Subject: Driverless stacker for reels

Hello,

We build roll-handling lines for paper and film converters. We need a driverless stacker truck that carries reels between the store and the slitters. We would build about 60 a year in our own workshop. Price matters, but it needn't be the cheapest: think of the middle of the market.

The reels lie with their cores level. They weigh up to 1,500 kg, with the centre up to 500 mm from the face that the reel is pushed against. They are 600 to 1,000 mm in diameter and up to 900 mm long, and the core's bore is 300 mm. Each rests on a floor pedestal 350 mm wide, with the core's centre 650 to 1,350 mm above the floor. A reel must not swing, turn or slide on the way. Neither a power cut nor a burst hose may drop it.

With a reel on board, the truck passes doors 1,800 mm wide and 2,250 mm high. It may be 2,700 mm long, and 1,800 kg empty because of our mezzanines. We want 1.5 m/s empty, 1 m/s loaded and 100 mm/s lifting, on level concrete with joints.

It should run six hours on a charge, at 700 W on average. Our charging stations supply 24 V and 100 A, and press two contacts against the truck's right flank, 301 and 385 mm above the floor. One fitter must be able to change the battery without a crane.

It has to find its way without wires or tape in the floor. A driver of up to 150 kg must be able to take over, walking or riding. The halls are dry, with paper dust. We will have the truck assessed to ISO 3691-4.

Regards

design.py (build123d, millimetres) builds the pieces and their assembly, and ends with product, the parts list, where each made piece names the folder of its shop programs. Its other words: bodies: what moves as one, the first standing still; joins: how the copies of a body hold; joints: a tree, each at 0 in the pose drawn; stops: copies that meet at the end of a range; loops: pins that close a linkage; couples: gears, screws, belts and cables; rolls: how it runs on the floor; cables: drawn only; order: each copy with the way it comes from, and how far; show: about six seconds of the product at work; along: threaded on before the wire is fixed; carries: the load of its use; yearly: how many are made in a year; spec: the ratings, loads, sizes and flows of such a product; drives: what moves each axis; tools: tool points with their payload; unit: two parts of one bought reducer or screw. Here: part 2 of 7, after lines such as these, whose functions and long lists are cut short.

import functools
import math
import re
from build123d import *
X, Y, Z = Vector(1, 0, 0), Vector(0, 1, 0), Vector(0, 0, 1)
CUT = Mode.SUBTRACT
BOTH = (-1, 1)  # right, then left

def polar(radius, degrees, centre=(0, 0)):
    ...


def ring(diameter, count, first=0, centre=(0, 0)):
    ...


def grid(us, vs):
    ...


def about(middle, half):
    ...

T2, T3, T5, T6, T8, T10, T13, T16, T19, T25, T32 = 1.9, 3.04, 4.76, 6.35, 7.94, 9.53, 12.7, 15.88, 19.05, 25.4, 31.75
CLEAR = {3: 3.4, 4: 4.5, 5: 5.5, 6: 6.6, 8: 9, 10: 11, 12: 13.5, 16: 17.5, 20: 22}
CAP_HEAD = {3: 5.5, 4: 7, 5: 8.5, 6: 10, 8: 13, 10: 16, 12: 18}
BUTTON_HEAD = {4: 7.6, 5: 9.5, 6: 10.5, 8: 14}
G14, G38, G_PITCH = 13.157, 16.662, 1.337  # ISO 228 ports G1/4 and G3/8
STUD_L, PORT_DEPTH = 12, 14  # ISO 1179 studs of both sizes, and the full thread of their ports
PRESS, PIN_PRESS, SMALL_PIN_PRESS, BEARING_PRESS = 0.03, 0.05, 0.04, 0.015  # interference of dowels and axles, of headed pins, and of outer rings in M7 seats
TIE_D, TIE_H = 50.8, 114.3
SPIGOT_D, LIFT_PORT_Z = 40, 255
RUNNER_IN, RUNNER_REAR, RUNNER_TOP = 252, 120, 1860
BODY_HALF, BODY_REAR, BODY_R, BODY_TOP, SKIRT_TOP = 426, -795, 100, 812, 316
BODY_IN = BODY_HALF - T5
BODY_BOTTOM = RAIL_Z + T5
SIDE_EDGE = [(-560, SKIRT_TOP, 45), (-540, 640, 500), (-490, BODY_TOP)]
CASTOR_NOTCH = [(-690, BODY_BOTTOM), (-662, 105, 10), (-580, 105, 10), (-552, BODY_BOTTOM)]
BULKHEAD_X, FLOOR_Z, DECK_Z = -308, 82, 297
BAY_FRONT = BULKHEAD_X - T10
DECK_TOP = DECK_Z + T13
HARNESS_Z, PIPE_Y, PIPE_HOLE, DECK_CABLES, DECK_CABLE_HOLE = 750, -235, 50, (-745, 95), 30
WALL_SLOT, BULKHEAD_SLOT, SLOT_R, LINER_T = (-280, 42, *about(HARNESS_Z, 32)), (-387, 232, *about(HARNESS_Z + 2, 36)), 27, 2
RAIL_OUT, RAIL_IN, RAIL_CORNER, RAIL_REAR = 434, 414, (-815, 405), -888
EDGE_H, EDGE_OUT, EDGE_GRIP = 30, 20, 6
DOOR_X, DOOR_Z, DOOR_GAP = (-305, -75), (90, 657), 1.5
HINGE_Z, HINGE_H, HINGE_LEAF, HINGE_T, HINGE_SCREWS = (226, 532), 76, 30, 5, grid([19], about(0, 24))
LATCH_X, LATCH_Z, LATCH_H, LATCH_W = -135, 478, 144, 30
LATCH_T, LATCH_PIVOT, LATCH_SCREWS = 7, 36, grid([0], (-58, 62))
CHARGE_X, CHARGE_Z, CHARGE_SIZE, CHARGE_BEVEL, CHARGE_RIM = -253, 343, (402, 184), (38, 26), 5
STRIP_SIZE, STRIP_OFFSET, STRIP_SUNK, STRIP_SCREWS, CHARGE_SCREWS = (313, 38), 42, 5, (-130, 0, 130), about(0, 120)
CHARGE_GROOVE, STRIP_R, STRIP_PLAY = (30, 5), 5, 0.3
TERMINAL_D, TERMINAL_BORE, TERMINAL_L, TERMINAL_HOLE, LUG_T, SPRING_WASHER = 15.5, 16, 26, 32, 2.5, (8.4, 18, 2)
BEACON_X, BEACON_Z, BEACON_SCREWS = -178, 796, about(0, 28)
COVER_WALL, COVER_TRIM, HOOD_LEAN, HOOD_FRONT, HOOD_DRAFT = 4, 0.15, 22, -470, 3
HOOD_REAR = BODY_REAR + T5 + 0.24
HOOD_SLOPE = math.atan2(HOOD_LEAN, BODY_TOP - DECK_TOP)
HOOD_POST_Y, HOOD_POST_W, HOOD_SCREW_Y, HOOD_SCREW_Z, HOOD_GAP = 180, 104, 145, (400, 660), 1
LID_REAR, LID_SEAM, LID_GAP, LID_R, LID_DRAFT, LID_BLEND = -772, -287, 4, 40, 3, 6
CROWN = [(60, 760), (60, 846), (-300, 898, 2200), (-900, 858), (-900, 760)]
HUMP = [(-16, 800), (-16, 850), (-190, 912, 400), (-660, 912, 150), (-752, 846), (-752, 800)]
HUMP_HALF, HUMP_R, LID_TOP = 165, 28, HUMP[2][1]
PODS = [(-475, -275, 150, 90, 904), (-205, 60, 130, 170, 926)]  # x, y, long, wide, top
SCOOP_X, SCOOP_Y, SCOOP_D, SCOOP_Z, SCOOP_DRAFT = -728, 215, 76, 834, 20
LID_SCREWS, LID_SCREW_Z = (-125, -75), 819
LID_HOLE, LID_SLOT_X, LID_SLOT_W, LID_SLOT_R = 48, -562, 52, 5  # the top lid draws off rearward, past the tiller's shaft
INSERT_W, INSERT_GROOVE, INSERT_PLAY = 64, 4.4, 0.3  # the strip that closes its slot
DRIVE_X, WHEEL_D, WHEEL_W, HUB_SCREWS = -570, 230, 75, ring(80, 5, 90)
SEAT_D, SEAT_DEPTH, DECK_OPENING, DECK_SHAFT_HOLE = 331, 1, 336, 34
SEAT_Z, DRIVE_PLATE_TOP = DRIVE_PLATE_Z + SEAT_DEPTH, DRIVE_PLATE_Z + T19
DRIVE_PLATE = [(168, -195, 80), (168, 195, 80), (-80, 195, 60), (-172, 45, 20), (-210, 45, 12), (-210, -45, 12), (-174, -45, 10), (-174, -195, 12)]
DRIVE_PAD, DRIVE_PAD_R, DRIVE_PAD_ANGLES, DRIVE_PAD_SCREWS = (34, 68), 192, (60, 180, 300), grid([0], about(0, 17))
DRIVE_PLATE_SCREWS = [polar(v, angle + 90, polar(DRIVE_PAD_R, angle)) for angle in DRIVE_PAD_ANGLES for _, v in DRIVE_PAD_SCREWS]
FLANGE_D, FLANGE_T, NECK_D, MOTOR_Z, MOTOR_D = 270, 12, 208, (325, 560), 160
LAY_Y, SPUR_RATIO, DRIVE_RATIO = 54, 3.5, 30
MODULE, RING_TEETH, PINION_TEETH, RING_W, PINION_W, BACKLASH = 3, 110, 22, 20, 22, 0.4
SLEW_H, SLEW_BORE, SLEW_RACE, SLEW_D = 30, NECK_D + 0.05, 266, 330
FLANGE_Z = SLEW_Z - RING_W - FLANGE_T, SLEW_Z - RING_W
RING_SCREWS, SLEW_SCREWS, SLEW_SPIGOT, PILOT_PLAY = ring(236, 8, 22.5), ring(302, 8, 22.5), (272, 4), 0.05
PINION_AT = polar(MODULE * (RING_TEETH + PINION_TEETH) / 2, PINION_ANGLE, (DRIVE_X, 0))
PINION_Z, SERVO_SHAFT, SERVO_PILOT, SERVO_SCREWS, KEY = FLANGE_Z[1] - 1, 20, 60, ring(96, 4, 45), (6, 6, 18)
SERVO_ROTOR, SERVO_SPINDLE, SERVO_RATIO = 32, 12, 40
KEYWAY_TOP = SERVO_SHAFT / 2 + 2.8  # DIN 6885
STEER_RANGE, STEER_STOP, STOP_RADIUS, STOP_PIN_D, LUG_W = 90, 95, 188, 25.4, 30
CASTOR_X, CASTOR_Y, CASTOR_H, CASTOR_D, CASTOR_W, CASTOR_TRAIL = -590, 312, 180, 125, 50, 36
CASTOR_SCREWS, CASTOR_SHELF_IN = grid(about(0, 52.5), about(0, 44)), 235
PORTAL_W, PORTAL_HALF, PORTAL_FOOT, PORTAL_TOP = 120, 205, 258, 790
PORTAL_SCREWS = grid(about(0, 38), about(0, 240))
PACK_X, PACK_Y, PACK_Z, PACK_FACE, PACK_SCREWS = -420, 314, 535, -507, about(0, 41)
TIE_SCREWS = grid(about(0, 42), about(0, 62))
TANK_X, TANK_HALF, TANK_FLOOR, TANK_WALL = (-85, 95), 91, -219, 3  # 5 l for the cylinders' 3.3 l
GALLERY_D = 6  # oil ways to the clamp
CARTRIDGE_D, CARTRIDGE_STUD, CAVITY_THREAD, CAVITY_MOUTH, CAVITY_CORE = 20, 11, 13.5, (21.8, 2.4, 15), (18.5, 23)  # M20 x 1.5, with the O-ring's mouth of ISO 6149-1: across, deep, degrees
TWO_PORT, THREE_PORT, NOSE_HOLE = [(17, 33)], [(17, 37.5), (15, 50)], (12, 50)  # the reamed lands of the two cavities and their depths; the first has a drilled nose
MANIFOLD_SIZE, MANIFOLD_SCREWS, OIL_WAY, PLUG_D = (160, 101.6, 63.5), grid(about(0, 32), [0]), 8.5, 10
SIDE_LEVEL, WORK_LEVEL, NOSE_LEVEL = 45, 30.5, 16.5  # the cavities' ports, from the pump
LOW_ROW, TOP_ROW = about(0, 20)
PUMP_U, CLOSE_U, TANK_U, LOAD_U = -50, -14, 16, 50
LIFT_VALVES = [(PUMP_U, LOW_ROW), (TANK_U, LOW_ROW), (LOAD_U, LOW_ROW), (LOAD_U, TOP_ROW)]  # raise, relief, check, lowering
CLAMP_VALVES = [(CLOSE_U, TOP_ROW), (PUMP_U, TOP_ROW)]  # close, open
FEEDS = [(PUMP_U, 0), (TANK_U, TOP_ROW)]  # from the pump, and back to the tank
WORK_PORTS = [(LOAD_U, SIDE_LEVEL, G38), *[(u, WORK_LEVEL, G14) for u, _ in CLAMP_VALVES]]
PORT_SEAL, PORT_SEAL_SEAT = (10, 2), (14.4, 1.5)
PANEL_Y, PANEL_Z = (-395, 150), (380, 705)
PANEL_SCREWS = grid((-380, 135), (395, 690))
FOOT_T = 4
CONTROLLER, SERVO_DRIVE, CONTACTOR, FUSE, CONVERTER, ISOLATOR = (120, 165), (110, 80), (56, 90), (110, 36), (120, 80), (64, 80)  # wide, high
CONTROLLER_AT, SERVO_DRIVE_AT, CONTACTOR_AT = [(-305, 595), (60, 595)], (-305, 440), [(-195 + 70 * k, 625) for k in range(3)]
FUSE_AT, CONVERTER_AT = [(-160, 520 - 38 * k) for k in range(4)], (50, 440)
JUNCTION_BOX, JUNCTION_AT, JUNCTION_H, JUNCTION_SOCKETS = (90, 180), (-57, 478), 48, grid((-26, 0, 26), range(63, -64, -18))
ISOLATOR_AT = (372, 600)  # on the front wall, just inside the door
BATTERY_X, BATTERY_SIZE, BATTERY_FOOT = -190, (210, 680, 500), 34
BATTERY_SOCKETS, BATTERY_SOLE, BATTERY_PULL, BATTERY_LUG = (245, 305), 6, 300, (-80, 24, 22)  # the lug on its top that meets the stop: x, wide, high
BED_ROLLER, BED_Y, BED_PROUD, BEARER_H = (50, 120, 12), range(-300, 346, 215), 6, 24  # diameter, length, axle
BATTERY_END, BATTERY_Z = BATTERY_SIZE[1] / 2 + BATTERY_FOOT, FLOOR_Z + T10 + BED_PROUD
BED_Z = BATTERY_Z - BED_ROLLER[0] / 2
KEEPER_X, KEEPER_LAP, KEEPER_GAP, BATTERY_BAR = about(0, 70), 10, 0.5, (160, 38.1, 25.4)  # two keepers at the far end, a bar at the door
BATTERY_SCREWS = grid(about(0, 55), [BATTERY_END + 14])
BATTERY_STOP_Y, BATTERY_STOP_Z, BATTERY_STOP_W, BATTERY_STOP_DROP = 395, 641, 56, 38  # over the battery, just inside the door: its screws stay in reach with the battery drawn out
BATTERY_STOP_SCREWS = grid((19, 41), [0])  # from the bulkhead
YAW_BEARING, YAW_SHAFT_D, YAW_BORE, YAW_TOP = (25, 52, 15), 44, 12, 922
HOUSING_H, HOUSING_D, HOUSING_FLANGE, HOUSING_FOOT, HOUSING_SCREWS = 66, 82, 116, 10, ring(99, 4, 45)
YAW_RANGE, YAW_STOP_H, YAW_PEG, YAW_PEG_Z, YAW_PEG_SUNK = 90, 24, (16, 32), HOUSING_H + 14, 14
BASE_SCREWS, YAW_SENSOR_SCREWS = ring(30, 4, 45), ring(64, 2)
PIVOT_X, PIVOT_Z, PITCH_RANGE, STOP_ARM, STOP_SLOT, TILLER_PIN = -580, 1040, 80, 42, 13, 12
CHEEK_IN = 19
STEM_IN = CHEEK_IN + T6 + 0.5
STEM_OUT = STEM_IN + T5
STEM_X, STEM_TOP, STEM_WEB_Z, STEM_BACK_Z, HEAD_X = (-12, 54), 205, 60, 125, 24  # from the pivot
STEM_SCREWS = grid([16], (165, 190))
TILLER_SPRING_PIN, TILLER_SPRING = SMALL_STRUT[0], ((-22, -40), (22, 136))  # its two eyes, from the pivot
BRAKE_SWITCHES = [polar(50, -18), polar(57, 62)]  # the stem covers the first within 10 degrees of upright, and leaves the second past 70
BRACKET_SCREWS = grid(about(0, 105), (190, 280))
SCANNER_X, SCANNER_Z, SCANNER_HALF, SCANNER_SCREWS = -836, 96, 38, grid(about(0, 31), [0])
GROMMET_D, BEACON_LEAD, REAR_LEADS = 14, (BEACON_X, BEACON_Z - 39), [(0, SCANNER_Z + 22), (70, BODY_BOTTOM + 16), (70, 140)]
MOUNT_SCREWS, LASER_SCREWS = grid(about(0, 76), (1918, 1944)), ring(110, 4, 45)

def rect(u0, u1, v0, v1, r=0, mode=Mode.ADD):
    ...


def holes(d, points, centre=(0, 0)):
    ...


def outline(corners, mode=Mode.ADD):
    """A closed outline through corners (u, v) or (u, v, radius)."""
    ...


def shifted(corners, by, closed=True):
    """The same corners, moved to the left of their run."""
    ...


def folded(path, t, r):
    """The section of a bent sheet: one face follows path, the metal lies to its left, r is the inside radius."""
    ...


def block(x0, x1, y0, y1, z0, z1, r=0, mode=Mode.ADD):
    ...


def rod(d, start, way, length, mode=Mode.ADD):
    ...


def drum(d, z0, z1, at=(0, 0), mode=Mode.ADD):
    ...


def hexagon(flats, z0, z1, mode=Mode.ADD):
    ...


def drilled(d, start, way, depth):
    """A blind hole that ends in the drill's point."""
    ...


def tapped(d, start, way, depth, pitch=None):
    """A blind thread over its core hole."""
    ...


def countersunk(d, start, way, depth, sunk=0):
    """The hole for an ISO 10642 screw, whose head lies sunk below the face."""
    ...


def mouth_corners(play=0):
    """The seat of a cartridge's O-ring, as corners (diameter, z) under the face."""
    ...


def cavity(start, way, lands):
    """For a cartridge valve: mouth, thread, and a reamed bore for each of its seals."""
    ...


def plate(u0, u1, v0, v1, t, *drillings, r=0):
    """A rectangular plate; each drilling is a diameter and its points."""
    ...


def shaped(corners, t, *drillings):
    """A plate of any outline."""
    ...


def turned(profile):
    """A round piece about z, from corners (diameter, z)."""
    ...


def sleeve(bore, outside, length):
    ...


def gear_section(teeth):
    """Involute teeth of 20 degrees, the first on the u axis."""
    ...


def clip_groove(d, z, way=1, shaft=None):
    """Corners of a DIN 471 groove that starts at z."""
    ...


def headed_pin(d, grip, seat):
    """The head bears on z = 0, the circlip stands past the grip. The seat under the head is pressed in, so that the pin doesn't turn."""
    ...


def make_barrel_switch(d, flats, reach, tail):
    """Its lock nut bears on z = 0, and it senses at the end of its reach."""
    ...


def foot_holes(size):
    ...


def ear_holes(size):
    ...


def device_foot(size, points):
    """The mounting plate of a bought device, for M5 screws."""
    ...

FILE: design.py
def make_navigation_laser():
    with BuildPart() as laser:
        add(turned([(0, 0), (150, 0), (150, 14), (138, 14), (138, 30), (150, 30), (150, 36, 3), (0, 36)]))
        for point in LASER_SCREWS:
            drum(5, 0, 12, point, CUT)
    return laser.part


def make_lift_limit_switch():
    with BuildPart() as switch:
        add(plate(-20, 20, -38, 38, FOOT_T, (CLEAR[5], grid([0], about(0, 30))), r=4))
        block(-20, 20, -20, 20, FOOT_T, RUNNER_REAR - TIE_D - 5, 4)
    return switch.part


# ---------------------------------------------------------------- power unit

DOOR_MID = sum(DOOR_X) / 2, sum(DOOR_Z) / 2
HINGE_LINE = DOOR_X[0] + DOOR_GAP / 2


def make_body_shell():
    with BuildPart() as shell:
        with BuildSketch(Plane.XY.offset(BODY_BOTTOM)):
            folded([(0, BODY_HALF), (BODY_REAR, BODY_HALF), (BODY_REAR, -BODY_HALF), (0, -BODY_HALF)], T5, BODY_R - T5)
        extrude(amount=BODY_TOP - BODY_BOTTOM)
        with BuildSketch(Plane.XZ):
            outline([(BODY_REAR, SKIRT_TOP), *SIDE_EDGE, (BODY_REAR, BODY_TOP)])
            outline(CASTOR_NOTCH)
        extrude(amount=BODY_HALF, both=True, mode=CUT)
        with BuildSketch(Plane.XZ.offset(-BODY_HALF)):  # left side
            rect(*DOOR_X, *DOOR_Z, 4)
            with Locations(*[(HINGE_LINE - u, z + v) for z in HINGE_Z for u, v in HINGE_SCREWS]):
                Circle(5 / 2)
        extrude(amount=T5, mode=CUT)
        with BuildSketch(Plane.XZ.offset(BODY_IN)):  # right side
            with Locations(*[(CHARGE_X + u, CHARGE_Z) for u in CHARGE_SCREWS]):
                Circle(5 / 2)
            with Locations(*grid([CHARGE_X], about(CHARGE_Z, STRIP_OFFSET))):
                Circle(TERMINAL_HOLE / 2)
            with Locations(*[(BEACON_X + u, BEACON_Z) for u in BEACON_SCREWS]):
                Circle(5 / 2)
            with Locations(BEACON_LEAD):
                Circle(GROMMET_D / 2)
        extrude(amount=T5, mode=CUT)
        with BuildSketch(Plane.YZ.offset(BODY_REAR)):
            with Locations(*BRACKET_SCREWS):
                Circle(CLEAR[10] / 2)
            with Locations(*REAR_LEADS):
                Circle(GROMMET_D / 2)
        extrude(amount=T5, mode=CUT)
    return shell.part


def make_grommet(d, length):
    return turned([(d - 6, -length), (d - 1, -length), (d + 0.04, 1 - length), (d + 0.04, 0), (d + 4, 0), (d + 4, 2, 1), (d - 6, 2)])


def make_edge_trim(edges):
    """It lines a slot in a wall, and its lip lies on z = 0."""
    u0, u1, v0, v1 = edges
    with BuildPart() as trim:
        for out, z0, z1, mode in ((3, 0, LINER_T, Mode.ADD), (0, -T10, 0, Mode.ADD), (-LINER_T, -T10, LINER_T, CUT)):
            block(u0 - out, u1 + out, v0 - out, v1 + out, z0, z1, SLOT_R + out, mode)
    return trim.part


def make_front_wall():
    with BuildPart() as wall:
        with BuildSketch():
            rect(-BODY_IN, BODY_IN, BODY_BOTTOM, BODY_TOP - 2)
            holes(PIPE_HOLE, [(PIPE_Y, LIFT_PORT_Z + 10)])
            rect(*WALL_SLOT, SLOT_R, CUT)
            holes(5, [(-u, v) for u, v in ear_holes(ISOLATOR)], ISOLATOR_AT)
        extrude(amount=T10)
    return wall.part


def make_battery_floor():
    d, long, _ = BED_ROLLER
    with BuildPart() as floor:
        with BuildSketch():
            rect(BULKHEAD_X - BATTERY_X, -T10 - BATTERY_X, *about(0, BODY_IN - 1))
            holes(10, BATTERY_SCREWS)
            for y in BED_Y:
                rect(*about(0, long / 2 + 1.5), *about(y, d / 2 + 1), 3, CUT)
        extrude(amount=T10)
    return floor.part


def make_roller_bearer():
    """Under the battery floor"""
    return plate(BED_Y[0] - 30, BED_Y[-1] + 30, -BEARER_H, 0, T6, (CLEAR[8], grid(BED_Y, [BED_Z - FLOOR_Z])))


def make_bed_roller():
    d, long, axle = BED_ROLLER
    return turned([(axle + 0.1, -long / 2), (d, -long / 2, 2), (d, long / 2, 2), (axle + 0.1, long / 2)])


BED_AXLE_HALF = BED_ROLLER[1] / 2 + 4


def make_bed_roller_axle():
    with BuildPart() as axle:
        drum(BED_ROLLER[2], -BED_AXLE_HALF, BED_AXLE_HALF)
        for s in BOTH:
            drum(BED_ROLLER[2] + 4, *sorted((s * (BED_ROLLER[1] / 2 + 0.2), s * BED_AXLE_HALF)))
            rod(8, (0, 0, s * BED_AXLE_HALF), Z * -s, 15, CUT)
    return axle.part


def make_battery_guide():
    """Beside the battery's foot"""
    return plate(-BATTERY_END, BED_Y[-1] + 30, 0, 2 * BED_PROUD + BATTERY_SOLE, T6)


FOOT_ROOM = BED_PROUD + BATTERY_SOLE + KEEPER_GAP


def make_battery_keeper():
    """From the end of the battery's foot; the lip has a lead-in"""
    return shaped([(-30, 0), (-KEEPER_GAP, 0), (-KEEPER_GAP, FOOT_ROOM), (KEEPER_LAP, FOOT_ROOM), (22, FOOT_ROOM + 5), (22, FOOT_ROOM + 16), (-14, FOOT_ROOM + 16)], T10)


def make_battery_bar():
    """u runs from the end of the battery's foot toward the door, v up"""
    long, wide, high = BATTERY_BAR
    with BuildPart() as bar:
        with BuildSketch():
            rect(-KEEPER_LAP, wide - KEEPER_LAP, 0, high)
            rect(-KEEPER_LAP, KEEPER_GAP, 0, FOOT_ROOM, mode=CUT)
        extrude(amount=long / 2, both=True)
        for x, y in BATTERY_SCREWS:
            rod(CLEAR[10], (y - BATTERY_END, 0, x), Y, high, CUT)
    return bar.part


def make_battery_stop_bracket():
    """u runs forward from the bulkhead, v up from its screws"""
    return plate(0, BATTERY_STOP_W, -16, 16, T13, (CLEAR[8], BATTERY_STOP_SCREWS))


def make_battery_stop():
    """The battery's lug presses it against its bracket"""
    return plate(8, BATTERY_STOP_W, -BATTERY_STOP_DROP, 16, T10, (8, BATTERY_STOP_SCREWS), r=4)


def make_bulkhead():
    with BuildPart() as wall:
        with BuildSketch():
            rect(-BODY_IN, BODY_IN, BODY_BOTTOM, BODY_TOP - 2)
            rect(*BULKHEAD_SLOT, SLOT_R, CUT)
            holes(8, PANEL_SCREWS)
            holes(CLEAR[10], grid(PACK_SCREWS, [0]), (PACK_Y, PACK_Z))
        extrude(amount=T10)
    return wall.part


def make_deck():
    """The slewing bearing and the servo's shaft pass through it with room to spare."""
    rear, front = BODY_REAR + T5 - DRIVE_X, BAY_FRONT - DRIVE_X
    origin = (-DRIVE_X, 0)
    with BuildPart() as deck:
        with BuildSketch():
            outline([(front, -BODY_IN), (front, BODY_IN), (rear, BODY_IN, BODY_R - T5), (rear, -BODY_IN, BODY_R - T5)])
            holes(DECK_OPENING, [(0, 0)])
            holes(DECK_SHAFT_HOLE, [PINION_AT], origin)
            holes(12, [(STOP_RADIUS, 0)])
            holes(10, PORTAL_SCREWS + DRIVE_PLATE_SCREWS)
            holes(DECK_CABLE_HOLE, [DECK_CABLES], origin)
        extrude(amount=T13)
    return deck.part


def make_drive_pad():
    return plate(*about(0, DRIVE_PAD[0] / 2), *about(0, DRIVE_PAD[1] / 2), T3, (CLEAR[10], DRIVE_PAD_SCREWS), r=4)


def make_drive_plate():
    """Nothing is welded to it. The slewing bearing's seat is milled in its underside, with the two bores that fix the gears' centre distance."""
    servo = PINION_AT[0] - DRIVE_X, PINION_AT[1]
    with BuildPart() as mount:
        with BuildSketch():
            outline(DRIVE_PLATE)
            holes(SLEW_SPIGOT[0] + PILOT_PLAY, [(0, 0)])
            holes(SERVO_PILOT + PILOT_PLAY, [servo])
            holes(CLEAR[10], SLEW_SCREWS + DRIVE_PLATE_SCREWS)
            holes(6, SERVO_SCREWS, servo)
        extrude(amount=T19)
        drum(SEAT_D, 0, SEAT_DEPTH, mode=CUT)
    return mount.part


def make_castor_shelf():
    rear, front, out, inner = BODY_REAR + T5 - CASTOR_X, BAY_FRONT - CASTOR_X, BODY_IN - CASTOR_Y, CASTOR_SHELF_IN - CASTOR_Y
    return shaped([(front, inner), (front, out), (rear, out, BODY_R - T5), (rear, inner)], T13, (10, CASTOR_SCREWS))


def rail_arc(out):
    """Three points on the rear edge of the bumper rail, or so far outside it."""
    x, y = RAIL_CORNER
    rise = x - RAIL_REAR
    radius = (y * y + rise * rise) / (2 * rise)
    return [polar(radius + out, 180 + s * math.degrees(math.asin(y / radius)), (RAIL_REAR + radius, 0)) for s in (-1, 0, 1)]


def make_bumper_rail():
    left, middle, right = rail_arc(0)
    with BuildPart() as rail:
        with BuildSketch():
            with BuildLine():
                ThreePointArc(left, middle, right)
                Polyline(right, (BODY_REAR + 10, -RAIL_OUT), (0, -RAIL_OUT), (0, RAIL_OUT), (BODY_REAR + 10, RAIL_OUT), left)
            make_face()
            rect(BODY_REAR + 12, 200, -RAIL_IN, RAIL_IN, BODY_R - 12, CUT)
        extrude(amount=T5)
    return rail.part


def edge_section():
    """A rubber switch strip that is pushed onto the rail: u points outward from the rail's edge."""
    outline([(-EDGE_GRIP, -EDGE_H / 2 - 3), (EDGE_OUT, -EDGE_H / 2 - 3, 13), (EDGE_OUT, EDGE_H / 2 - 3, 13), (-EDGE_GRIP, EDGE_H / 2 - 3)])
    rect(-EDGE_GRIP, 0, *about(0, T5 / 2), mode=CUT)
    holes(10, [(10, -3)])


def make_side_safety_edge():
    with BuildPart() as edge:
        with BuildSketch():
            edge_section()
        extrude(amount=-(BODY_REAR + 10) / 2, both=True)
    return edge.part


def make_rear_safety_edge():
    left, middle, right = [Vector(*p) for p in rail_arc(0)]
    with BuildPart() as edge:
        with BuildLine() as path:
            ThreePointArc(right, middle, left)
        with BuildSketch(Plane(right, x_dir=Z.cross(path.line % 0), z_dir=path.line % 0)):
            edge_section()
        sweep()
    return edge.part


def make_door():
    hinges = [(HINGE_LINE + u - DOOR_MID[0], z + v - DOOR_MID[1]) for z in HINGE_Z for u, v in HINGE_SCREWS]
    latch = LATCH_X - DOOR_MID[0], LATCH_Z - DOOR_MID[1]
    with BuildPart() as door:
        with BuildSketch():
            RectangleRounded(DOOR_X[1] - DOOR_X[0] - 2 * DOOR_GAP, DOOR_Z[1] - DOOR_Z[0] - 2 * DOOR_GAP, 3)
            holes(5, hinges)
            holes(20.4, [(0, LATCH_PIVOT)], latch)
            holes(CLEAR[4], LATCH_SCREWS, latch)
        extrude(amount=T5)
    return door.part


def make_door_stop():
    return plate(-40, 40, -12, 22, T5)


def hinge_leaf(knuckles):
    """The pin lies along y; the leaf lies under z = 0, toward +x."""
    with BuildPart() as leaf:
        block(6, HINGE_LEAF, *about(0, HINGE_H / 2), -HINGE_T, 0, 2)
        for y0, y1 in knuckles:
            block(0, 8, y0, y1, -HINGE_T, 0)
            rod(2 * HINGE_T, (0, y0, 0), Y, y1 - y0)
        for u, v in HINGE_SCREWS:
            countersunk(5, (u, v, 0), -Z, HINGE_T)
    return leaf.part


def make_hinge_frame_leaf():
    with BuildPart() as leaf:
        add(hinge_leaf([(-HINGE_H / 2, -15.2), (15.2, HINGE_H / 2)]))
        rod(5, (0, -16, 0), Y, 32)
    return leaf.part


def make_hinge_door_leaf():
    with BuildPart() as leaf:
        add(hinge_leaf([(-15, 15)]))
        rod(5.1, (0, -15, 0), Y, 30, CUT)
    return leaf.part


def make_latch_housing():
    with BuildPart() as housing:
        with BuildSketch():
            SlotOverall(LATCH_H, LATCH_W, rotation=90)
        extrude(amount=LATCH_T)
        drum(20, -T5 - 3, 0, (0, LATCH_PIVOT))
        drum(10.1, -T5 - 3, LATCH_T, (0, LATCH_PIVOT), CUT)
        for point in LATCH_SCREWS:
            drum(4, 0, LATCH_T - 1, point, CUT)
    return housing.part


def make_latch_lever():
    with BuildPart() as lever:
        block(-9, 9, -85, 10, LATCH_T + 0.1, LATCH_T + 2.8, 6)
        drum(10, -T5 - 3.2, LATCH_T + 1)
        block(-3.5, 3.5, -3.5, 3.5, -T5 - 6.2, 0)
    return lever.part


def make_latch_tongue():
    tip = LATCH_X - DOOR_X[1] - 10
    with BuildPart() as tongue:
        block(tip, 11, -9, 9, -T5 - 6.2, -T5 - 3.2, 4)
        block(tip, tip + 26, -9, 9, -T5 - 6.2, -T5 - 0.5, 4)
        block(-3.5, 3.5, -3.5, 3.5, -T5 - 6.2, 0, mode=CUT)
    return tongue.part


def make_charging_plate():
    (long, wide), (end, edge) = CHARGE_SIZE, CHARGE_BEVEL
    with BuildPart() as insulator:
        with BuildSketch():
            Rectangle(long, wide)
        extrude(amount=CHARGE_RIM)
        with BuildSketch(Plane.XY.offset(CHARGE_RIM)):
            Rectangle(long, wide)
        with BuildSketch(Plane.XY.offset(T19)):
            Rectangle(long - 2 * end, wide - 2 * edge)
        loft(ruled=True)
        with BuildSketch(Plane.XY.offset(T19)):
            with Locations(*grid([0], about(0, STRIP_OFFSET))):
                RectangleRounded(*[s + 2 * STRIP_PLAY for s in STRIP_SIZE], STRIP_R + STRIP_PLAY)
        extrude(amount=-STRIP_SUNK, mode=CUT)
        block(*about(0, long / 2), *about(0, CHARGE_GROOVE[0] / 2), T19 - CHARGE_GROOVE[1], T19, mode=CUT)
        for u, v in grid(STRIP_SCREWS, about(0, STRIP_OFFSET)):
            drum(6 if u else TERMINAL_BORE, 0, T19, (u, v), CUT)
        for u in CHARGE_SCREWS:
            drum(CLEAR[5], 0, T19, (u, 0), CUT)
    return insulator.part


def make_charging_strip():
    with BuildPart() as strip:
        with BuildSketch():
            RectangleRounded(*STRIP_SIZE, STRIP_R)
        extrude(amount=T8)
        for u in STRIP_SCREWS:
            countersunk(6 if u else 8, (u, 0, T8), -Z, T8)
    return strip.part


def make_terminal_sleeve():
    """It carries the current from the strip to the cable lug, inside the shell; the screw clamps metal only"""
    return sleeve(8.5, TERMINAL_D, TERMINAL_L)


def make_cable_lug():
    with BuildPart() as lug:
        add(plate(-8, 16, -8, 8, LUG_T, (8.4, [(0, 0)]), r=6))
        rod(10, (15, 0, 5), X, 18)
        rod(8, (18, 0, 5), X, 15, CUT)
    return lug.part


def make_terminal_washer():
    return sleeve(*SPRING_WASHER)


def make_beacon_bracket():
    """u points outward from the wall, v up; z runs along the truck."""
    with BuildPart() as bracket:
        with BuildSketch():
            folded([(0, 10), (0, -16), (34, -16)], T3, 3)
        extrude(amount=40, both=True)
        for z in BEACON_SCREWS:
            rod(CLEAR[5], (0, 0, z), X, T3, CUT)
        rod(8, (21, -16, 0), Y, T3, CUT)  # tapped; the nut locks the stem
    return bracket.part


def make_status_beacon():
    with BuildPart() as beacon:
        drum(8, -12, 0)
        drum(14, 0, 40)
        block(-15, 15, -11, 11, 40, 130, 5)
        for z in (58, 76, 94, 112):
            rod(9, (0, -11, z), -Y, 1.5)
    return beacon.part


def make_scanner_bracket():
    high = SCANNER_Z - BODY_BOTTOM
    with BuildPart() as bracket:
        with BuildSketch():
            folded([(32, 0), (32, high), (-32, high), (-32, 0)], T5, 5)
        extrude(amount=BODY_REAR - SCANNER_X + SCANNER_HALF)
        for x, y in SCANNER_SCREWS:
            rod(4, (y, high, SCANNER_HALF + x), -Y, T5, CUT)
    return bracket.part


def make_rear_scanner():
    with BuildPart() as scanner:
        add(plate(*about(0, SCANNER_HALF), -25, 25, FOOT_T, (CLEAR[4], SCANNER_SCREWS), r=4))
        block(-24, 24, -25, 25, FOOT_T, 30, 4)
        add(turned([(0, 30), (48, 30), (42, 62, 4), (0, 62)]))
    return scanner.part


# ---------------------------------------------------------------- covers


def hood_x(z):
    return HOOD_REAR + (z - DECK_TOP) * math.tan(HOOD_SLOPE)


@functools.cache
def hood_form(inset, past=0):
    """The body that the rear hood covers, or the room inside it; past lengthens it at its open edges."""
    half = lambda x: BODY_IN - 0.24 - inset - (HOOD_FRONT - x) * math.tan(math.radians(HOOD_DRAFT))
    back = lambda z: hood_x(z) + inset / math.cos(HOOD_SLOPE)
    front, rear, low, top = HOOD_FRONT + past, BODY_REAR - 20, SKIRT_TOP + HOOD_GAP - past, BODY_TOP - HOOD_GAP + past
    with BuildPart() as form:
        with BuildSketch(Plane.XY.offset(low)):
            outline([(front, half(front)), (rear, half(rear)), (rear, -half(rear)), (front, -half(front))])
        extrude(amount=top - low)
        with BuildSketch(Plane.XZ):
            outline([(back(low), low), (front, low), (front, top), (back(top), top)])
        extrude(amount=BODY_HALF + 20, both=True, mode=Mode.INTERSECT)
        fillet([e for e in form.edges() if abs(e.tangent_at(0.5).Z) > 0.9 and e.center().X < front - 1], BODY_R - 5 - inset)
    return form.part

HOOD_NORMAL = Vector(-math.cos(HOOD_SLOPE), 0, math.sin(HOOD_SLOPE))
HOOD_SCREWS = [Vector(hood_x(z), y, z) for y in about(0, HOOD_SCREW_Y) for z in HOOD_SCREW_Z]


def make_rear_hood():
    with BuildPart() as hood:
        add(hood_form(0))
        add(hood_form(COVER_WALL, 10), mode=CUT)
        for point in HOOD_SCREWS:
            rod(8, point + HOOD_NORMAL, -HOOD_NORMAL, COVER_WALL + 2, CUT)
    return hood.part


def hood_post(hand):
    """Its section lies in x and height; z runs across the truck, to the right."""
    back = lambda z: hood_x(z) + COVER_WALL / math.cos(HOOD_SLOPE)
    top = SCOOP_Z - COVER_WALL
    with BuildPart() as post:
        with BuildSketch():
            folded([(SCOOP_X + 16, top), (back(top), top), (back(DECK_TOP), DECK_TOP), (back(DECK_TOP) + 34, DECK_TOP)], T6, 10)
        extrude(amount=HOOD_POST_W / 2, both=True)
        rod(6, (SCOOP_X, top, hand * (SCOOP_Y - HOOD_POST_Y)), -Y, T6, CUT)
        for z in HOOD_SCREW_Z:
            rod(6, (hood_x(z), z, hand * (HOOD_SCREW_Y - HOOD_POST_Y)), Vector(-HOOD_NORMAL.X, -HOOD_NORMAL.Z, 0), COVER_WALL + T6 + 1, CUT)
    return post.part


def make_right_hood_post():
    return hood_post(1)


def make_left_hood_post():
    return hood_post(-1)


def creases(part):
    """The sharp edges of a lid's body, other than those of its underside."""
    low, faces = part.bounding_box().min.Z, {}
    for face in part.faces():
        for edge in face.edges():
            faces.setdefault(edge, []).append(face)
    return [edge for edge, pair in faces.items() if (edge @ 0.5).Z > low + 45 and pair[0].normal_at(edge @ 0.5).get_angle(pair[-1].normal_at(edge @ 0.5)) > 5]


@functools.cache
def lid_form(inset):
    """The body under both lids, or the room inside them."""
    low = BODY_TOP - 40
    spread = 40 * math.tan(math.radians(LID_DRAFT))
    plan = [(-1, BODY_HALF, 44), (LID_REAR, BODY_HALF, BODY_R), (LID_REAR, -BODY_HALF, BODY_R), (-1, -BODY_HALF, 44)]
    with BuildPart() as crown:
        with BuildSketch(Plane.XY.offset(low)):
            outline(shifted(plan, inset - spread))
        extrude(amount=140, taper=LID_DRAFT)
        with BuildSketch(Plane.XZ):
            outline(shifted(CROWN, inset))
        extrude(amount=2 * BODY_HALF, both=True, mode=Mode.INTERSECT)
        fillet(creases(crown.part), LID_R - 4 - inset)
    with BuildPart() as hump:
        with BuildSketch(Plane.XZ):
            outline(shifted(HUMP, inset))
        extrude(amount=HUMP_HALF - inset, both=True)
        fillet([e for e in hump.edges() if abs(e.tangent_at(0.5).Y) < 0.1 and min(v.Z for v in e.vertices()) > 830], HUMP_R - inset)
    with BuildPart() as form:
        add(crown.part)
        add(hump.part)
        for x, y, long, wide, top in PODS:
            with BuildPart(mode=Mode.PRIVATE) as pod:
                with BuildSketch(Plane((x, y, 850))):
                    RectangleRounded(long + 16 - 2 * inset, wide + 16 - 2 * inset, 40 - inset)
                extrude(amount=top - 850 - inset, taper=10)
                fillet(pod.edges().group_by(Axis.Z)[-1], 12 - inset)
            add(pod.part)
        fillet(creases(form.part), LID_BLEND + inset)
        wider = inset * math.tan(math.radians(90 - SCOOP_DRAFT) / 2)
        for y in about(0, SCOOP_Y):  # two scoops sink the lid's screws
            with BuildPart(mode=Mode.PRIVATE) as scoop:
                with BuildSketch(Plane((SCOOP_X - 50, y, SCOOP_Z - inset))):
                    SlotOverall(SCOOP_D + 80 + 2 * wider, SCOOP_D - 20 + 2 * wider)
                extrude(amount=90, taper=-SCOOP_DRAFT)
                fillet(scoop.edges().group_by(Axis.Z)[0], 6 + inset)
            add(scoop.part, mode=CUT)
        fillet(creases(form.part), LID_BLEND + 2 - inset)
    return form.part


def make_top_lid():
    with BuildPart() as lid:
        add(lid_form(0))
        add(lid_form(COVER_WALL), mode=CUT)
        block(2 * LID_REAR, LID_SEAM - LID_GAP / 2, *about(0, 2 * BODY_HALF), BODY_TOP + COVER_TRIM, 1000, mode=Mode.INTERSECT)
        with BuildSketch(Plane.XY.offset(LID_TOP)):
            with Locations((DRIVE_X, 0)):
                Circle(LID_HOLE / 2)
            rect(DRIVE_X, LID_SEAM, *about(0, LID_HOLE / 2))
            rect(LID_SLOT_X, LID_SEAM + LID_SLOT_R, *about(0, LID_SLOT_W / 2), LID_SLOT_R)
        extrude(amount=2 * COVER_WALL, both=True, mode=CUT)
        for y in about(0, SCOOP_Y):
            drum(8, SCOOP_Z - COVER_WALL - 1, SCOOP_Z + 1, (SCOOP_X, y), CUT)
    return lid.part


def make_lid_insert():
    """Its grooves slide onto the edges of the top lid's slot, and the battery lid shuts it in; z = 0 is its underside."""
    rear, front, web = LID_SLOT_X + LID_SLOT_R - 1.4, LID_SEAM + LID_GAP / 2 - INSERT_PLAY, LID_SLOT_W / 2 - INSERT_PLAY
    with BuildPart() as insert:
        with BuildSketch():
            rect(rear, front, *about(0, INSERT_W / 2), 3)
            holes(LID_HOLE, [(DRIVE_X, 0)])
        extrude(amount=T10)
        for s in BOTH:
            block(rear, front, s * web, s * INSERT_W / 2, *about(T10 / 2, INSERT_GROOVE / 2), mode=CUT)
    return insert.part


LID_SIDE = BODY_HALF - (LID_SCREW_Z - BUTTON_HEAD[5] / 2 - BODY_TOP) * math.tan(math.radians(LID_DRAFT))


def make_battery_lid():
    with BuildPart() as lid:
        add(lid_form(0))
        add(lid_form(COVER_WALL), mode=CUT)
        block(LID_SEAM + LID_GAP / 2, 10, *about(0, 2 * BODY_HALF), BODY_TOP + COVER_TRIM, 1000, mode=Mode.INTERSECT)
        for x in LID_SCREWS:
            rod(CLEAR[6], (x, -BODY_HALF, LID_SCREW_Z), Y, 2 * BODY_HALF, CUT)
    return lid.part


def make_lid_tab():
    half = (LID_SCREWS[1] - LID_SCREWS[0]) / 2
    return plate(-half - 12, half + 12, -26, 7, T5, (5, grid(about(0, half), [0])))


# ---------------------------------------------------------------- drive and steering; the units stand on the steering axis

AXLE_Z = WHEEL_D / 2
AXLE_AT = lambda y: (0, y, AXLE_Z)
SPUR_Z = (FLANGE_Z[1] + 8, FLANGE_Z[1] + 33)


def make_drive_gearbox_housing():
    with BuildPart() as housing:
        with BuildSketch(Plane.XZ.offset(-42)):
            outline([(-92, FLANGE_Z[0]), (-92, AXLE_Z - 92, 91), (92, AXLE_Z - 92, 91), (92, FLANGE_Z[0])])
        extrude(amount=-58)
        rod(150, AXLE_AT(100), Y, 14)
        rod(90, AXLE_AT(114), Y, 12)
        drum(FLANGE_D, *FLANGE_Z)
        block(0, STOP_RADIUS + 14, *about(0, LUG_W / 2), FLANGE_Z[0], FLANGE_Z[1] - 1)
        drum(NECK_D, FLANGE_Z[1], MOTOR_Z[0])
        drum(NECK_D - 12, SPUR_Z[0] - 3, MOTOR_Z[0], mode=CUT)
        rod(62, AXLE_AT(42), Y, 78, CUT)
        rod(164, AXLE_AT(63), Y, 31, CUT)
        block(-16, 16, 44, 70, AXLE_Z + 50, AXLE_Z + 84, mode=CUT)
        drum(16.1, AXLE_Z + 80, SPUR_Z[0], (0, LAY_Y), CUT)
        for point in RING_SCREWS:
            drum(8, *FLANGE_Z, point, CUT)
    return housing.part


def make_drive_lay_shaft():
    """Bevel pinion, shaft and spur wheel, drawn at their pitch surfaces."""
    wheel = 2 * LAY_Y * SPUR_RATIO / (SPUR_RATIO + 1) - 0.4
    return turned([(0, AXLE_Z + 58), (14, AXLE_Z + 58), (19, AXLE_Z + 78), (16, AXLE_Z + 78), (16, SPUR_Z[0]), (wheel, SPUR_Z[0]), (wheel, SPUR_Z[1]), (0, SPUR_Z[1])])


def make_drive_wheel_shaft():
    """Along z, with its hub and crown wheel."""
    with BuildPart() as shaft:
        add(turned([(0, 8), (50, 8), (50, 20), (110, 20), (110, 36), (35, 36), (35, 67.1), (44, 67.1), (112, 70), (116, 64), (156, 64), (156, 86), (44, 86), (44, 99.9), (35, 99.9), (35, 116), (0, 116)]))
        for point in HUB_SCREWS:
            drum(10, 20, 36, point, CUT)
    return shaft.part


def make_drive_taper_bearing():
    return turned([(35.1, 0), (62, 0), (62, 14), (54, 14), (48, 18), (35.1, 18)])


def make_drive_shaft_seal():
    return turned([(35.1, 0), (62, 0), (62, 7), (56, 7), (56, 2), (41, 2), (39, 6), (35.1, 6)])


def make_drive_wheel():
    half = WHEEL_W / 2
    with BuildPart() as wheel:
        add(turned([(50.2, 8), (140, 8), (165, -half), (WHEEL_D, -half, 6), (WHEEL_D, half, 6), (165, half), (150, 20), (50.2, 20)]))
        for point in HUB_SCREWS:
            drum(CLEAR[10], 0, 20, point, CUT)
    return wheel.part


def make_traction_motor_stator():
    low, top = MOTOR_Z
    with BuildPart() as stator:
        add(turned([(24.1, low), (NECK_D - 4, low), (NECK_D - 4, low + 12), (MOTOR_D, low + 12), (MOTOR_D, top, 8), (24.1, top), (24.1, top - 22), (130, top - 22), (130, top - 55), (96, top - 55), (96, low + 55), (130, low + 55), (130, low + 22), (24.1, low + 22)]))
        for point in ring(184, 6, 30):
            drum(CAP_HEAD[8], low + 12, low + 20, point)
        block(-96, -70, -34, 34, top - 60, top - 10, 4)
        for y in (-22, 0, 22):
            drum(8, top - 10, top + 8, (-88, y))
    return stator.part


def make_traction_motor_rotor():
    """With the gearbox's input pinion below and the brake's disc above."""
    low, top = MOTOR_Z
    pinion = 2 * LAY_Y / (SPUR_RATIO + 1)
    return turned([(0, SPUR_Z[0]), (pinion, SPUR_Z[0]), (pinion, low + 55), (95, low + 55), (95, top - 55), (24, top - 55), (24, top + 8), (100, top + 8), (100, top + 16), (12, top + 16), (12, top + 72), (0, top + 72)])


def make_traction_brake():
    top = MOTOR_Z[1]
    return turned([(26, top), (132, top), (132, top + 54, 3), (20, top + 54), (20, top + 16.3), (106, top + 16.3), (106, top + 7.7), (26, top + 7.7)])


def make_traction_encoder():
    low = MOTOR_Z[1] + 54
    return turned([(12.2, low), (58, low), (58, low + 28, 3), (0, low + 28), (0, low + 20), (12.2, low + 20)])


def make_ring_gear():
    with BuildPart() as gear:
        with BuildSketch():
            gear_section(RING_TEETH)
            holes(NECK_D + 0.1, [(0, 0)])
            holes(CLEAR[8], RING_SCREWS)
        extrude(amount=RING_W)
        add(Solid.make_cone(NECK_D / 2 + 1.05, NECK_D / 2 + 0.05, 1), mode=CUT)
    return gear.part


def make_slewing_inner_ring():
    with BuildPart() as inner:
        add(turned([(SLEW_BORE, 0), (SLEW_RACE - 6, 0), (SLEW_RACE - 6, 9), (SLEW_RACE + 6, 15), (SLEW_RACE - 6, 21), (SLEW_RACE - 6, 25), (SLEW_BORE, 25)]))
        for point in RING_SCREWS:
            drum(CLEAR[8], 0, 25, point, CUT)
    return inner.part


def make_slewing_outer_ring():
    high, (spigot, rise) = SLEW_H, SLEW_SPIGOT
    with BuildPart() as outer:
        add(turned([(SLEW_RACE - 5.8, 4), (SLEW_D, 4), (SLEW_D, high), (spigot, high), (spigot, high + rise - 1), (spigot - 2, high + rise), (SLEW_RACE - 5.8, high + rise), (SLEW_RACE - 5.8, 21.05), (SLEW_RACE + 6.3, 15), (SLEW_RACE - 5.8, 8.95)]))
        for point in SLEW_SCREWS:
            drum(10, 4, high, point, CUT)
    return outer.part


SERVO_SHOULDER, SERVO_END = PINION_Z + PINION_W - DRIVE_PLATE_TOP, PINION_Z + 1 - DRIVE_PLATE_TOP


def make_steering_gearbox():
    with BuildPart() as case:
        block(-42, 42, -42, 42, 0, 10, 8)
        drum(SERVO_PILOT, -8, 0)
        drum(80, 10, 98)
        block(-31, 31, -31, 31, 98, 118, 5)
        drum(25.1, -8, 30, mode=CUT)
        drum(60.2, 30, 50, mode=CUT)
        drum(SERVO_SPINDLE + 0.1, 50, 118, mode=CUT)
        for point in SERVO_SCREWS:
            drum(CLEAR[6], 0, 10, point, CUT)
    return case.part


def make_steering_servo_motor():
    with BuildPart() as motor:
        block(-30, 30, -30, 30, 118, 215, 7)
        drum(54, 215, 245)
        block(30, 44, -10, 10, 180, 212, 2)
        drum(SERVO_ROTOR + 1, 131, 199, mode=CUT)
        drum(SERVO_SPINDLE + 0.1, 118, 236, mode=CUT)
    return motor.part


def make_steering_servo_rotor():
    """Its spindle is the sun of the planetary stages below, and turns the encoder above."""
    return turned([(0, 50.2), (SERVO_SPINDLE, 50.2), (SERVO_SPINDLE, 131.1), (SERVO_ROTOR, 131.1), (SERVO_ROTOR, 198.9), (SERVO_SPINDLE, 198.9), (SERVO_SPINDLE, 235), (0, 235)])


def make_steering_output_shaft():
    wide, high, long = KEY
    with BuildPart() as shaft:
        add(turned([(0, SERVO_END), (SERVO_SHAFT - 1, SERVO_END), (SERVO_SHAFT, SERVO_END + 0.5), (SERVO_SHAFT, SERVO_SHOULDER), (25, SERVO_SHOULDER), (25, 30.1), (60, 30.1), (60, 49.9), (0, 49.9)]))
        block(SERVO_SHAFT / 2 - 3.5, SERVO_SHAFT, *about(0, wide / 2), SERVO_END + 1.5, SERVO_END + 1.5 + long, mode=CUT)
        drum(6, SERVO_END, SERVO_END + 18, mode=CUT)
    return shaft.part


def make_steering_key():
    wide, high, long = KEY
    return plate(SERVO_SHAFT / 2 - 3.5, SERVO_SHAFT / 2 - 3.5 + high, *about(0, wide / 2), long)


def make_steering_pinion():
    with BuildPart() as pinion:
        with BuildSketch():
            gear_section(PINION_TEETH)
            holes(SERVO_SHAFT + 0.03, [(0, 0)])
            rect(0, KEYWAY_TOP, *about(0, KEY[0] / 2), mode=CUT)
        extrude(amount=PINION_W)
    return pinion.part


def make_pinion_washer():
    return sleeve(CLEAR[6], 30, 3)


def make_steering_stop():
    with BuildPart() as pin:
        drum(STOP_PIN_D, 0, DECK_Z - FLANGE_Z[0])
    return pin.part


def make_centre_switch():
    return make_barrel_switch(12, 17, DECK_TOP - FLANGE_Z[1] - 2, 24)


def make_castor_plate():
    with BuildPart() as top:
        block(-68, 68, -57, 57, -8, 0, 10)
        drum(72, -20, -8)
        drum(24, -28, -20)
        drum(40, -32, -28)
        for point in CASTOR_SCREWS:
            drum(CLEAR[10], -8, 0, point, CUT)
    return top.part


CASTOR_AXLE = (-CASTOR_TRAIL, CASTOR_D / 2 - CASTOR_H)


def make_castor_fork():
    """With its polyurethane spring."""
    x, z = CASTOR_AXLE
    with BuildPart() as fork:
        with BuildSketch(Plane.XZ):
            outline([(-40, -20.1), (48, -20.1), (48, -80), (x + 10, z - 18, 14), (x - 22, z - 10, 14)])
        extrude(amount=33, both=True)
        block(-80, 34, *about(0, CASTOR_W / 2 + 1), -CASTOR_H, -40, mode=CUT)
        drum(24.2, -28, -20, mode=CUT)
        drum(40.4, -32.2, -27.9, mode=CUT)
        drum(30, -76, -30, (48, 0))
        rod(20, (x, -33, z), Y, 66)
    return fork.part


def make_castor_wheel():
    half = CASTOR_W / 2
    return turned([(20.1, -half - 0.5), (50, -half - 0.5), (56, -14), (88, -14), (96, -half), (CASTOR_D, -half, 5), (CASTOR_D, half, 5), (96, half), (88, 14), (56, 14), (50, half + 0.5), (20.1, half + 0.5)])


# ---------------------------------------------------------------- hydraulics and power


def make_pump_block():
    """The power pack stands on z = 0 at the middle of this block."""
    rear, front = PACK_FACE - PACK_X, BAY_FRONT - PACK_X
    with BuildPart() as pump:
        block(rear, front, -72, 72, -36, 36, 6)
        block(-32, 32, -36, 36, -115, -36, 14)  # gear pump
        drum(16, -190, -115)
        drum(64, -212, -190)  # suction filter
        for y in PACK_SCREWS:
            rod(10, (front, y, 0), -X, 24, CUT)
        for u, v in MANIFOLD_SCREWS:
            rod(8, (rear, -u, v), X, 20, CUT)
        for u, v in FEEDS:
            rod(OIL_WAY, (rear, -u, v), X, 40, CUT)
            rod(PORT_SEAL_SEAT[0], (rear, -u, v), X, PORT_SEAL_SEAT[1], CUT)
        for point in TIE_SCREWS:
            drum(CLEAR[8], -36, 36, point, CUT)
    return pump.part


def make_port_seal():
    bore, cord = PORT_SEAL
    with BuildPart() as seal:
        Torus((bore + cord) / 2, cord / 2)
    return seal.part


def make_oil_tank():
    (rear, front), wall = TANK_X, TANK_WALL
    with BuildPart() as tank:
        block(rear, front, *about(0, TANK_HALF), TANK_FLOOR, -36, 20)
        block(rear + wall, front - wall, *about(0, TANK_HALF - wall), TANK_FLOOR + wall, -36 - wall, 20 - wall, CUT)
        drum(120, -36 - wall, -36, mode=CUT)
        drum(26, -36, -16, (0, -92))  # filler with breather
        block(-14, 14, -106, -80, -70, -36, 10)
        for point in TIE_SCREWS:
            drum(20, -58, -36, point)
            drum(8, -56, -36, point, CUT)
    return tank.part


def make_pump_motor():
    with BuildPart() as motor:
        add(Pos(0, 0, 36) * plate(-64, 64, -72, 72, 10, (CLEAR[8], TIE_SCREWS), r=16))
        add(turned([(0, 36), (126, 36), (126, 215), (130, 215), (130, 245, 10), (0, 245)]))
        for x in about(0, 22):
            rod(8, (x, -55, 195), -Y, 26)
    return motor.part


def plugged_galleries():
    """The lift manifold's cross drillings: mouth, direction and length."""
    long, high, _ = MANIFOLD_SIZE
    noses = [(Vector(s * long / 2, v, NOSE_LEVEL), X * -s, long / 2) for s in BOTH for v in (LOW_ROW, TOP_ROW)]
    risers = [(Vector(u, -high / 2, SIDE_LEVEL), Y, high / 2 + TOP_ROW) for u, _ in FEEDS]
    return [(Vector(-long / 2, TOP_ROW, SIDE_LEVEL), X, long / 2 + CLOSE_U), *noses, *risers]


def make_lift_manifold():
    """z points away from the pump; y is up.

    The pump feeds the sides of the raise valve and of both clamp valves. The low gallery joins the noses of the raise, relief and check valves.
    Behind the check valve, the load stands only on the lowering valve's side, the transducer and the lift port.
    The relief valve's side and the noses of the top row drain to the tank.
    """
    long, high, deep = MANIFOLD_SIZE
    with BuildPart() as manifold:
        with BuildSketch():
            Rectangle(long, high)
            holes(CLEAR[8], MANIFOLD_SCREWS)
        extrude(amount=deep)
        for points, lands in ((LIFT_VALVES, TWO_PORT), (CLAMP_VALVES, THREE_PORT)):
            for point in points:
                cavity((*point, deep), -Z, lands)
        for mouth, way, length in plugged_galleries():
            tapped(PLUG_D, mouth, way, 10, 1)
            drilled(OIL_WAY, mouth, way, length)
        for point in FEEDS:
            drilled(OIL_WAY, (*point, 0), Z, SIDE_LEVEL)
        for u, w, port in WORK_PORTS:
            tapped(port, (u, high / 2, w), -Y, PORT_DEPTH, G_PITCH)
        for u, _ in CLAMP_VALVES:
            drilled(GALLERY_D, (u, high / 2, WORK_LEVEL), -Y, high / 2 - TOP_ROW)
        tapped(G14, (LOAD_U, -high / 2, SIDE_LEVEL), Y, PORT_DEPTH, G_PITCH)
        rod(OIL_WAY, (LOAD_U, -high / 2, SIDE_LEVEL), Y, high, CUT)
    return manifold.part


def make_gallery_plug():
    with BuildPart() as plug:
        add(turned([(0, -8), (PLUG_D - 1.2, -8), (PLUG_D, -7.4), (PLUG_D, 0), (14, 0), (14, 3.5), (13, 4), (0, 4)]))
        hexagon(5, -1, 4, CUT)
    return plug.part


def cartridge_stem(lands):
    """Its O-ring fills the cavity's mouth, and a seal on each land parts two ports."""
    corners, steps = mouth_corners(0.04), [CAVITY_CORE, *lands]
    add(turned([(0, 0), *corners, (0, corners[-1][1])]))
    drum(CARTRIDGE_D, -CARTRIDGE_STUD, corners[-1][1])
    drum(10, -steps[-2][1] - 4.5, -CARTRIDGE_STUD)
    for (_, depth), (d, _) in zip(steps, lands):
        drum(d - 0.04, -depth - 4.5, -depth - 1)
    hexagon(24, 0, 10)


@functools.cache
def make_solenoid_valve(ports):
    with BuildPart() as valve:
        cartridge_stem(TWO_PORT if ports == 2 else THREE_PORT)
        drum(34, 10, 62)
        drum(18, 62, 72)
        block(-12, 12, 14, 38, 22, 50, 2)
    return valve.part


def make_lift_relief_valve():
    with BuildPart() as valve:
        cartridge_stem(TWO_PORT)
        drum(19, 10, 36)
        hexagon(13, 36, 42)
        drum(8, 42, 50)
    return valve.part


def make_lift_check_valve():
    with BuildPart() as valve:
        cartridge_stem(TWO_PORT)
    return valve.part


def make_flow_divider():
    with BuildPart() as valve:
        cartridge_stem(THREE_PORT)
        drum(19, 10, 16)
    return valve.part


def make_controller_plate():
    groups = [(foot_holes(CONTROLLER), CONTROLLER_AT), (ear_holes(SERVO_DRIVE), [SERVO_DRIVE_AT]), (ear_holes(CONTACTOR), CONTACTOR_AT), (ear_holes(FUSE), FUSE_AT), (ear_holes(CONVERTER), [CONVERTER_AT]), (ear_holes(JUNCTION_BOX), [JUNCTION_AT])]
    screws = [(y - u, z + v) for points, places in groups for y, z in places for u, v in points]
    return plate(*PANEL_Y, *PANEL_Z, T10, (CLEAR[8], PANEL_SCREWS), (5, screws), r=6)


def make_motor_controller():
    wide, high = CONTROLLER
    with BuildPart() as controller:
        device_foot(CONTROLLER, foot_holes(CONTROLLER))
        block(-wide / 2 + 2, wide / 2 - 2, -high / 2 + 15, high / 2 - 15, FOOT_T, 48, 8)
        for u in (-44, -22, 0, 22, 44):
            drum(14, 48, 62, (u, 45))
        block(-30, 30, -58, -34, 48, 64, 3)  # signal socket
    return controller.part


def cased(size, high, socket):
    """A device in a case between its two mounting ears."""
    with BuildPart() as device:
        device_foot(size, ear_holes(size))
        block(-size[0] / 2 + 14, size[0] / 2 - 14, *about(0, size[1] / 2), FOOT_T, high, 3)
        block(*about(0, socket / 2), size[1] / 2 - 24, size[1] / 2 - 8, high, high + 10, 1)
    return device.part


def make_steering_drive():
    return cased(SERVO_DRIVE, 42, 60)


def make_logic_converter():
    return cased(CONVERTER, 38, 44)


def terminal_block(size, high, sockets):
    """A keyed socket for each lead."""
    with BuildPart() as device:
        device_foot(size, ear_holes(size))
        block(*about(0, size[0] / 2 - 13 * (size[0] > size[1])), *about(0, size[1] / 2 - 13 * (size[1] > size[0])), FOOT_T, high - 8, 3)
        for point in sockets:
            drum(14, high - 8, high, point)
    return device.part


def make_junction_box():
    return terminal_block(JUNCTION_BOX, JUNCTION_H, JUNCTION_SOCKETS)


def make_contactor():
    with BuildPart() as contactor:
        device_foot(CONTACTOR, ear_holes(CONTACTOR))
        rod(46, (0, -30, 26), Y, 40)
        block(-25, 25, 10, 30, FOOT_T, 50, 3)
        for u in about(0, 13):
            drum(8, 50, 66, (u, 20))
    return contactor.part


def make_fuse():
    with BuildPart() as fuse:
        device_foot(FUSE, ear_holes(FUSE))
        block(-40, 40, -14, 14, FOOT_T, 22, 3)
        block(-18, 18, -11, 11, 22, 30, 2)
        for u in about(0, 30):
            drum(8, 22, 38, (u, 0))
    return fuse.part


def make_isolator():
    with BuildPart() as switch:
        device_foot(ISOLATOR, ear_holes(ISOLATOR))
        block(-30, 30, -25, 25, FOOT_T, 44, 8)
        drum(40, 44, 52)
        block(-6, 6, -20, 20, 52, 68, 3)
        for u in about(0, 11):
            rod(8, (u, 24, 26), Y, 16)
    return switch.part


def make_battery():
    deep, long, high = BATTERY_SIZE
    (x, wide, rise), lug = BATTERY_LUG, BATTERY_STOP_Y - T10 - BATTERY_PULL
    with BuildPart() as battery:
        block(*about(0, deep / 2), *about(0, long / 2), BATTERY_SOLE, high - 30, 6)
        block(*about(0, deep / 2 + 2), *about(0, long / 2 + 2), high - 30, high, 8)
        block(*about(0, deep / 2), -BATTERY_END, BATTERY_END, 0, BATTERY_SOLE, 4)
        block(*about(x, wide / 2), lug - 20, lug, high, high + rise)
        block(-35, 35, *about(BATTERY_SOCKETS[0], 30), high, high + 26, 3)  # power socket
        drum(20, high, high + 18, (0, BATTERY_SOCKETS[1]))  # signal socket
        for y in about(0, 150):  # lifting handles
            block(-55, 55, y - 6, y + 6, high, high + 38)
            block(-43, 43, y - 6, y + 6, high, high + 27, mode=CUT)
        block(-68, 68, long / 2 - 12, long / 2 + 50, 290, 306, 12)  # pull handle
        block(-55, 55, long / 2, long / 2 + 37, 290, 306, mode=CUT)
    return battery.part


# ---------------------------------------------------------------- tiller and platform


def make_bridge_leg():
    """Its section lies in y and height; z runs along the truck."""
    with BuildPart() as leg:
        with BuildSketch():
            folded([(PORTAL_HALF, PORTAL_TOP - T10 - DECK_TOP), (PORTAL_HALF, 0), (PORTAL_FOOT, 0)], T6, 8)
        extrude(amount=PORTAL_W / 2, both=True)
        for x, y in PORTAL_SCREWS[1::2]:
            rod(CLEAR[10], (y, 0, x), Y, T6, CUT)
    return leg.part


def make_bridge_top():
    return plate(*about(0, PORTAL_W / 2), *about(0, PORTAL_HALF + 14), T10, (36, [(0, 0)]), (8, HOUSING_SCREWS), (4, YAW_SENSOR_SCREWS))


def housing_blank():
    seat, deep, top = YAW_BEARING[1] - BEARING_PRESS, YAW_BEARING[2], HOUSING_H + YAW_STOP_H
    return turned([(seat + 1, 0), (HOUSING_FLANGE, 0), (HOUSING_FLANGE, HOUSING_FOOT), (HOUSING_D, HOUSING_FOOT), (HOUSING_D, top), (seat + 1, top), (seat + 1, HOUSING_H), (seat, HOUSING_H - 0.5), (seat, HOUSING_H - deep), (46, HOUSING_H - deep), (46, deep + 3), (seat, deep + 3), (seat, 0.5)])


def make_tiller_housing():
    """The shaft's peg swings between the two ends of its collar."""
    with BuildPart() as housing:
        add(housing_blank())
        block(-YAW_PEG[0] / 2, HOUSING_D, -HOUSING_D, HOUSING_D, HOUSING_H, HOUSING_H + YAW_STOP_H, mode=CUT)
        for point in HOUSING_SCREWS:
            drum(CLEAR[8], 0, HOUSING_FOOT, point, CUT)
    return housing.part


def make_tiller_shaft():
    """z = 0 is the top of the bridge."""
    d, top = YAW_BEARING[0], YAW_TOP - PORTAL_TOP
    with BuildPart() as shaft:
        add(turned([(YAW_BORE, -26), (d - 1.2, -26), (d, -25.4), *clip_groove(d, 3, -1), (d, HOUSING_H), (31, HOUSING_H), (31, HOUSING_H + 2), (YAW_SHAFT_D, HOUSING_H + 2), (YAW_SHAFT_D, top), (YAW_BORE, top)]))
        for point in BASE_SCREWS:
            tapped(6, (*point, top), -Z, 15)
        drilled(YAW_PEG[0] - 0.5, (YAW_SHAFT_D / 2, 0, YAW_PEG_Z), -X, YAW_PEG_SUNK)
        rod(YAW_PEG[0] - PRESS, (YAW_SHAFT_D / 2, 0, YAW_PEG_Z), -X, YAW_PEG_SUNK, CUT)
    return shaft.part


def make_tiller_angle_sensor():
    with BuildPart() as sensor:
        with BuildSketch():
            SlotOverall(76, 14)
            holes(CLEAR[4], YAW_SENSOR_SCREWS)
        extrude(amount=FOOT_T)
        drum(52, 0, 18)
        drum(YAW_BEARING[0] + 1, 0, 18, mode=CUT)
    return sensor.part


def make_tiller_base():
    return plate(-40, 36, *about(0, CHEEK_IN + T6 + 5), T13, (CLEAR[6], BASE_SCREWS), (YAW_BORE, [(0, 0)]), r=5)


def make_tiller_cheek():
    """About the pivot; the stop pin runs in the curved slot."""
    low, short = YAW_TOP + T13 - PIVOT_Z, math.degrees((STOP_SLOT - TILLER_PIN) / 2 / STOP_ARM)
    with BuildPart() as cheek:
        with BuildSketch():
            outline([(-30, low), (44, low), (44, -72, 30), (74, -28, 50), (62, 44, 40), (14, 66, 30), (-14, 56, 14), (-37, -36, 40)])
            SlotArc(Edge.make_circle(STOP_ARM, start_angle=short, end_angle=PITCH_RANGE - short), STOP_SLOT, mode=CUT)
            holes(TILLER_PIN, [(0, 0)])
            holes(TILLER_SPRING_PIN, TILLER_SPRING[:1])
            holes(8, BRAKE_SWITCHES)
        extrude(amount=T6)
    return cheek.part


def make_stem_side():
    """About the pivot."""
    rear, front = STEM_X
    corners = [(-22, -20, 18), (front + 4, -20, 18), (front + 4, 20, 30), (front, STEM_WEB_Z - 4), (front, STEM_TOP), (rear, STEM_TOP), (rear, 70, 100), (-22, 30, 40)]
    return shaped(corners, T5, (TILLER_PIN, [(0, 0), (STOP_ARM, 0)]), (TILLER_SPRING_PIN, TILLER_SPRING[1:]), (CLEAR[6], STEM_SCREWS))


def make_stem_front():
    return plate(-STEM_IN, STEM_IN, STEM_WEB_Z, STEM_TOP, T5)


def make_stem_back():
    return plate(-STEM_IN, STEM_IN, STEM_BACK_Z, STEM_TOP, T5)


def make_tiller_pin():
    return headed_pin(TILLER_PIN, 2 * STEM_OUT, T5)
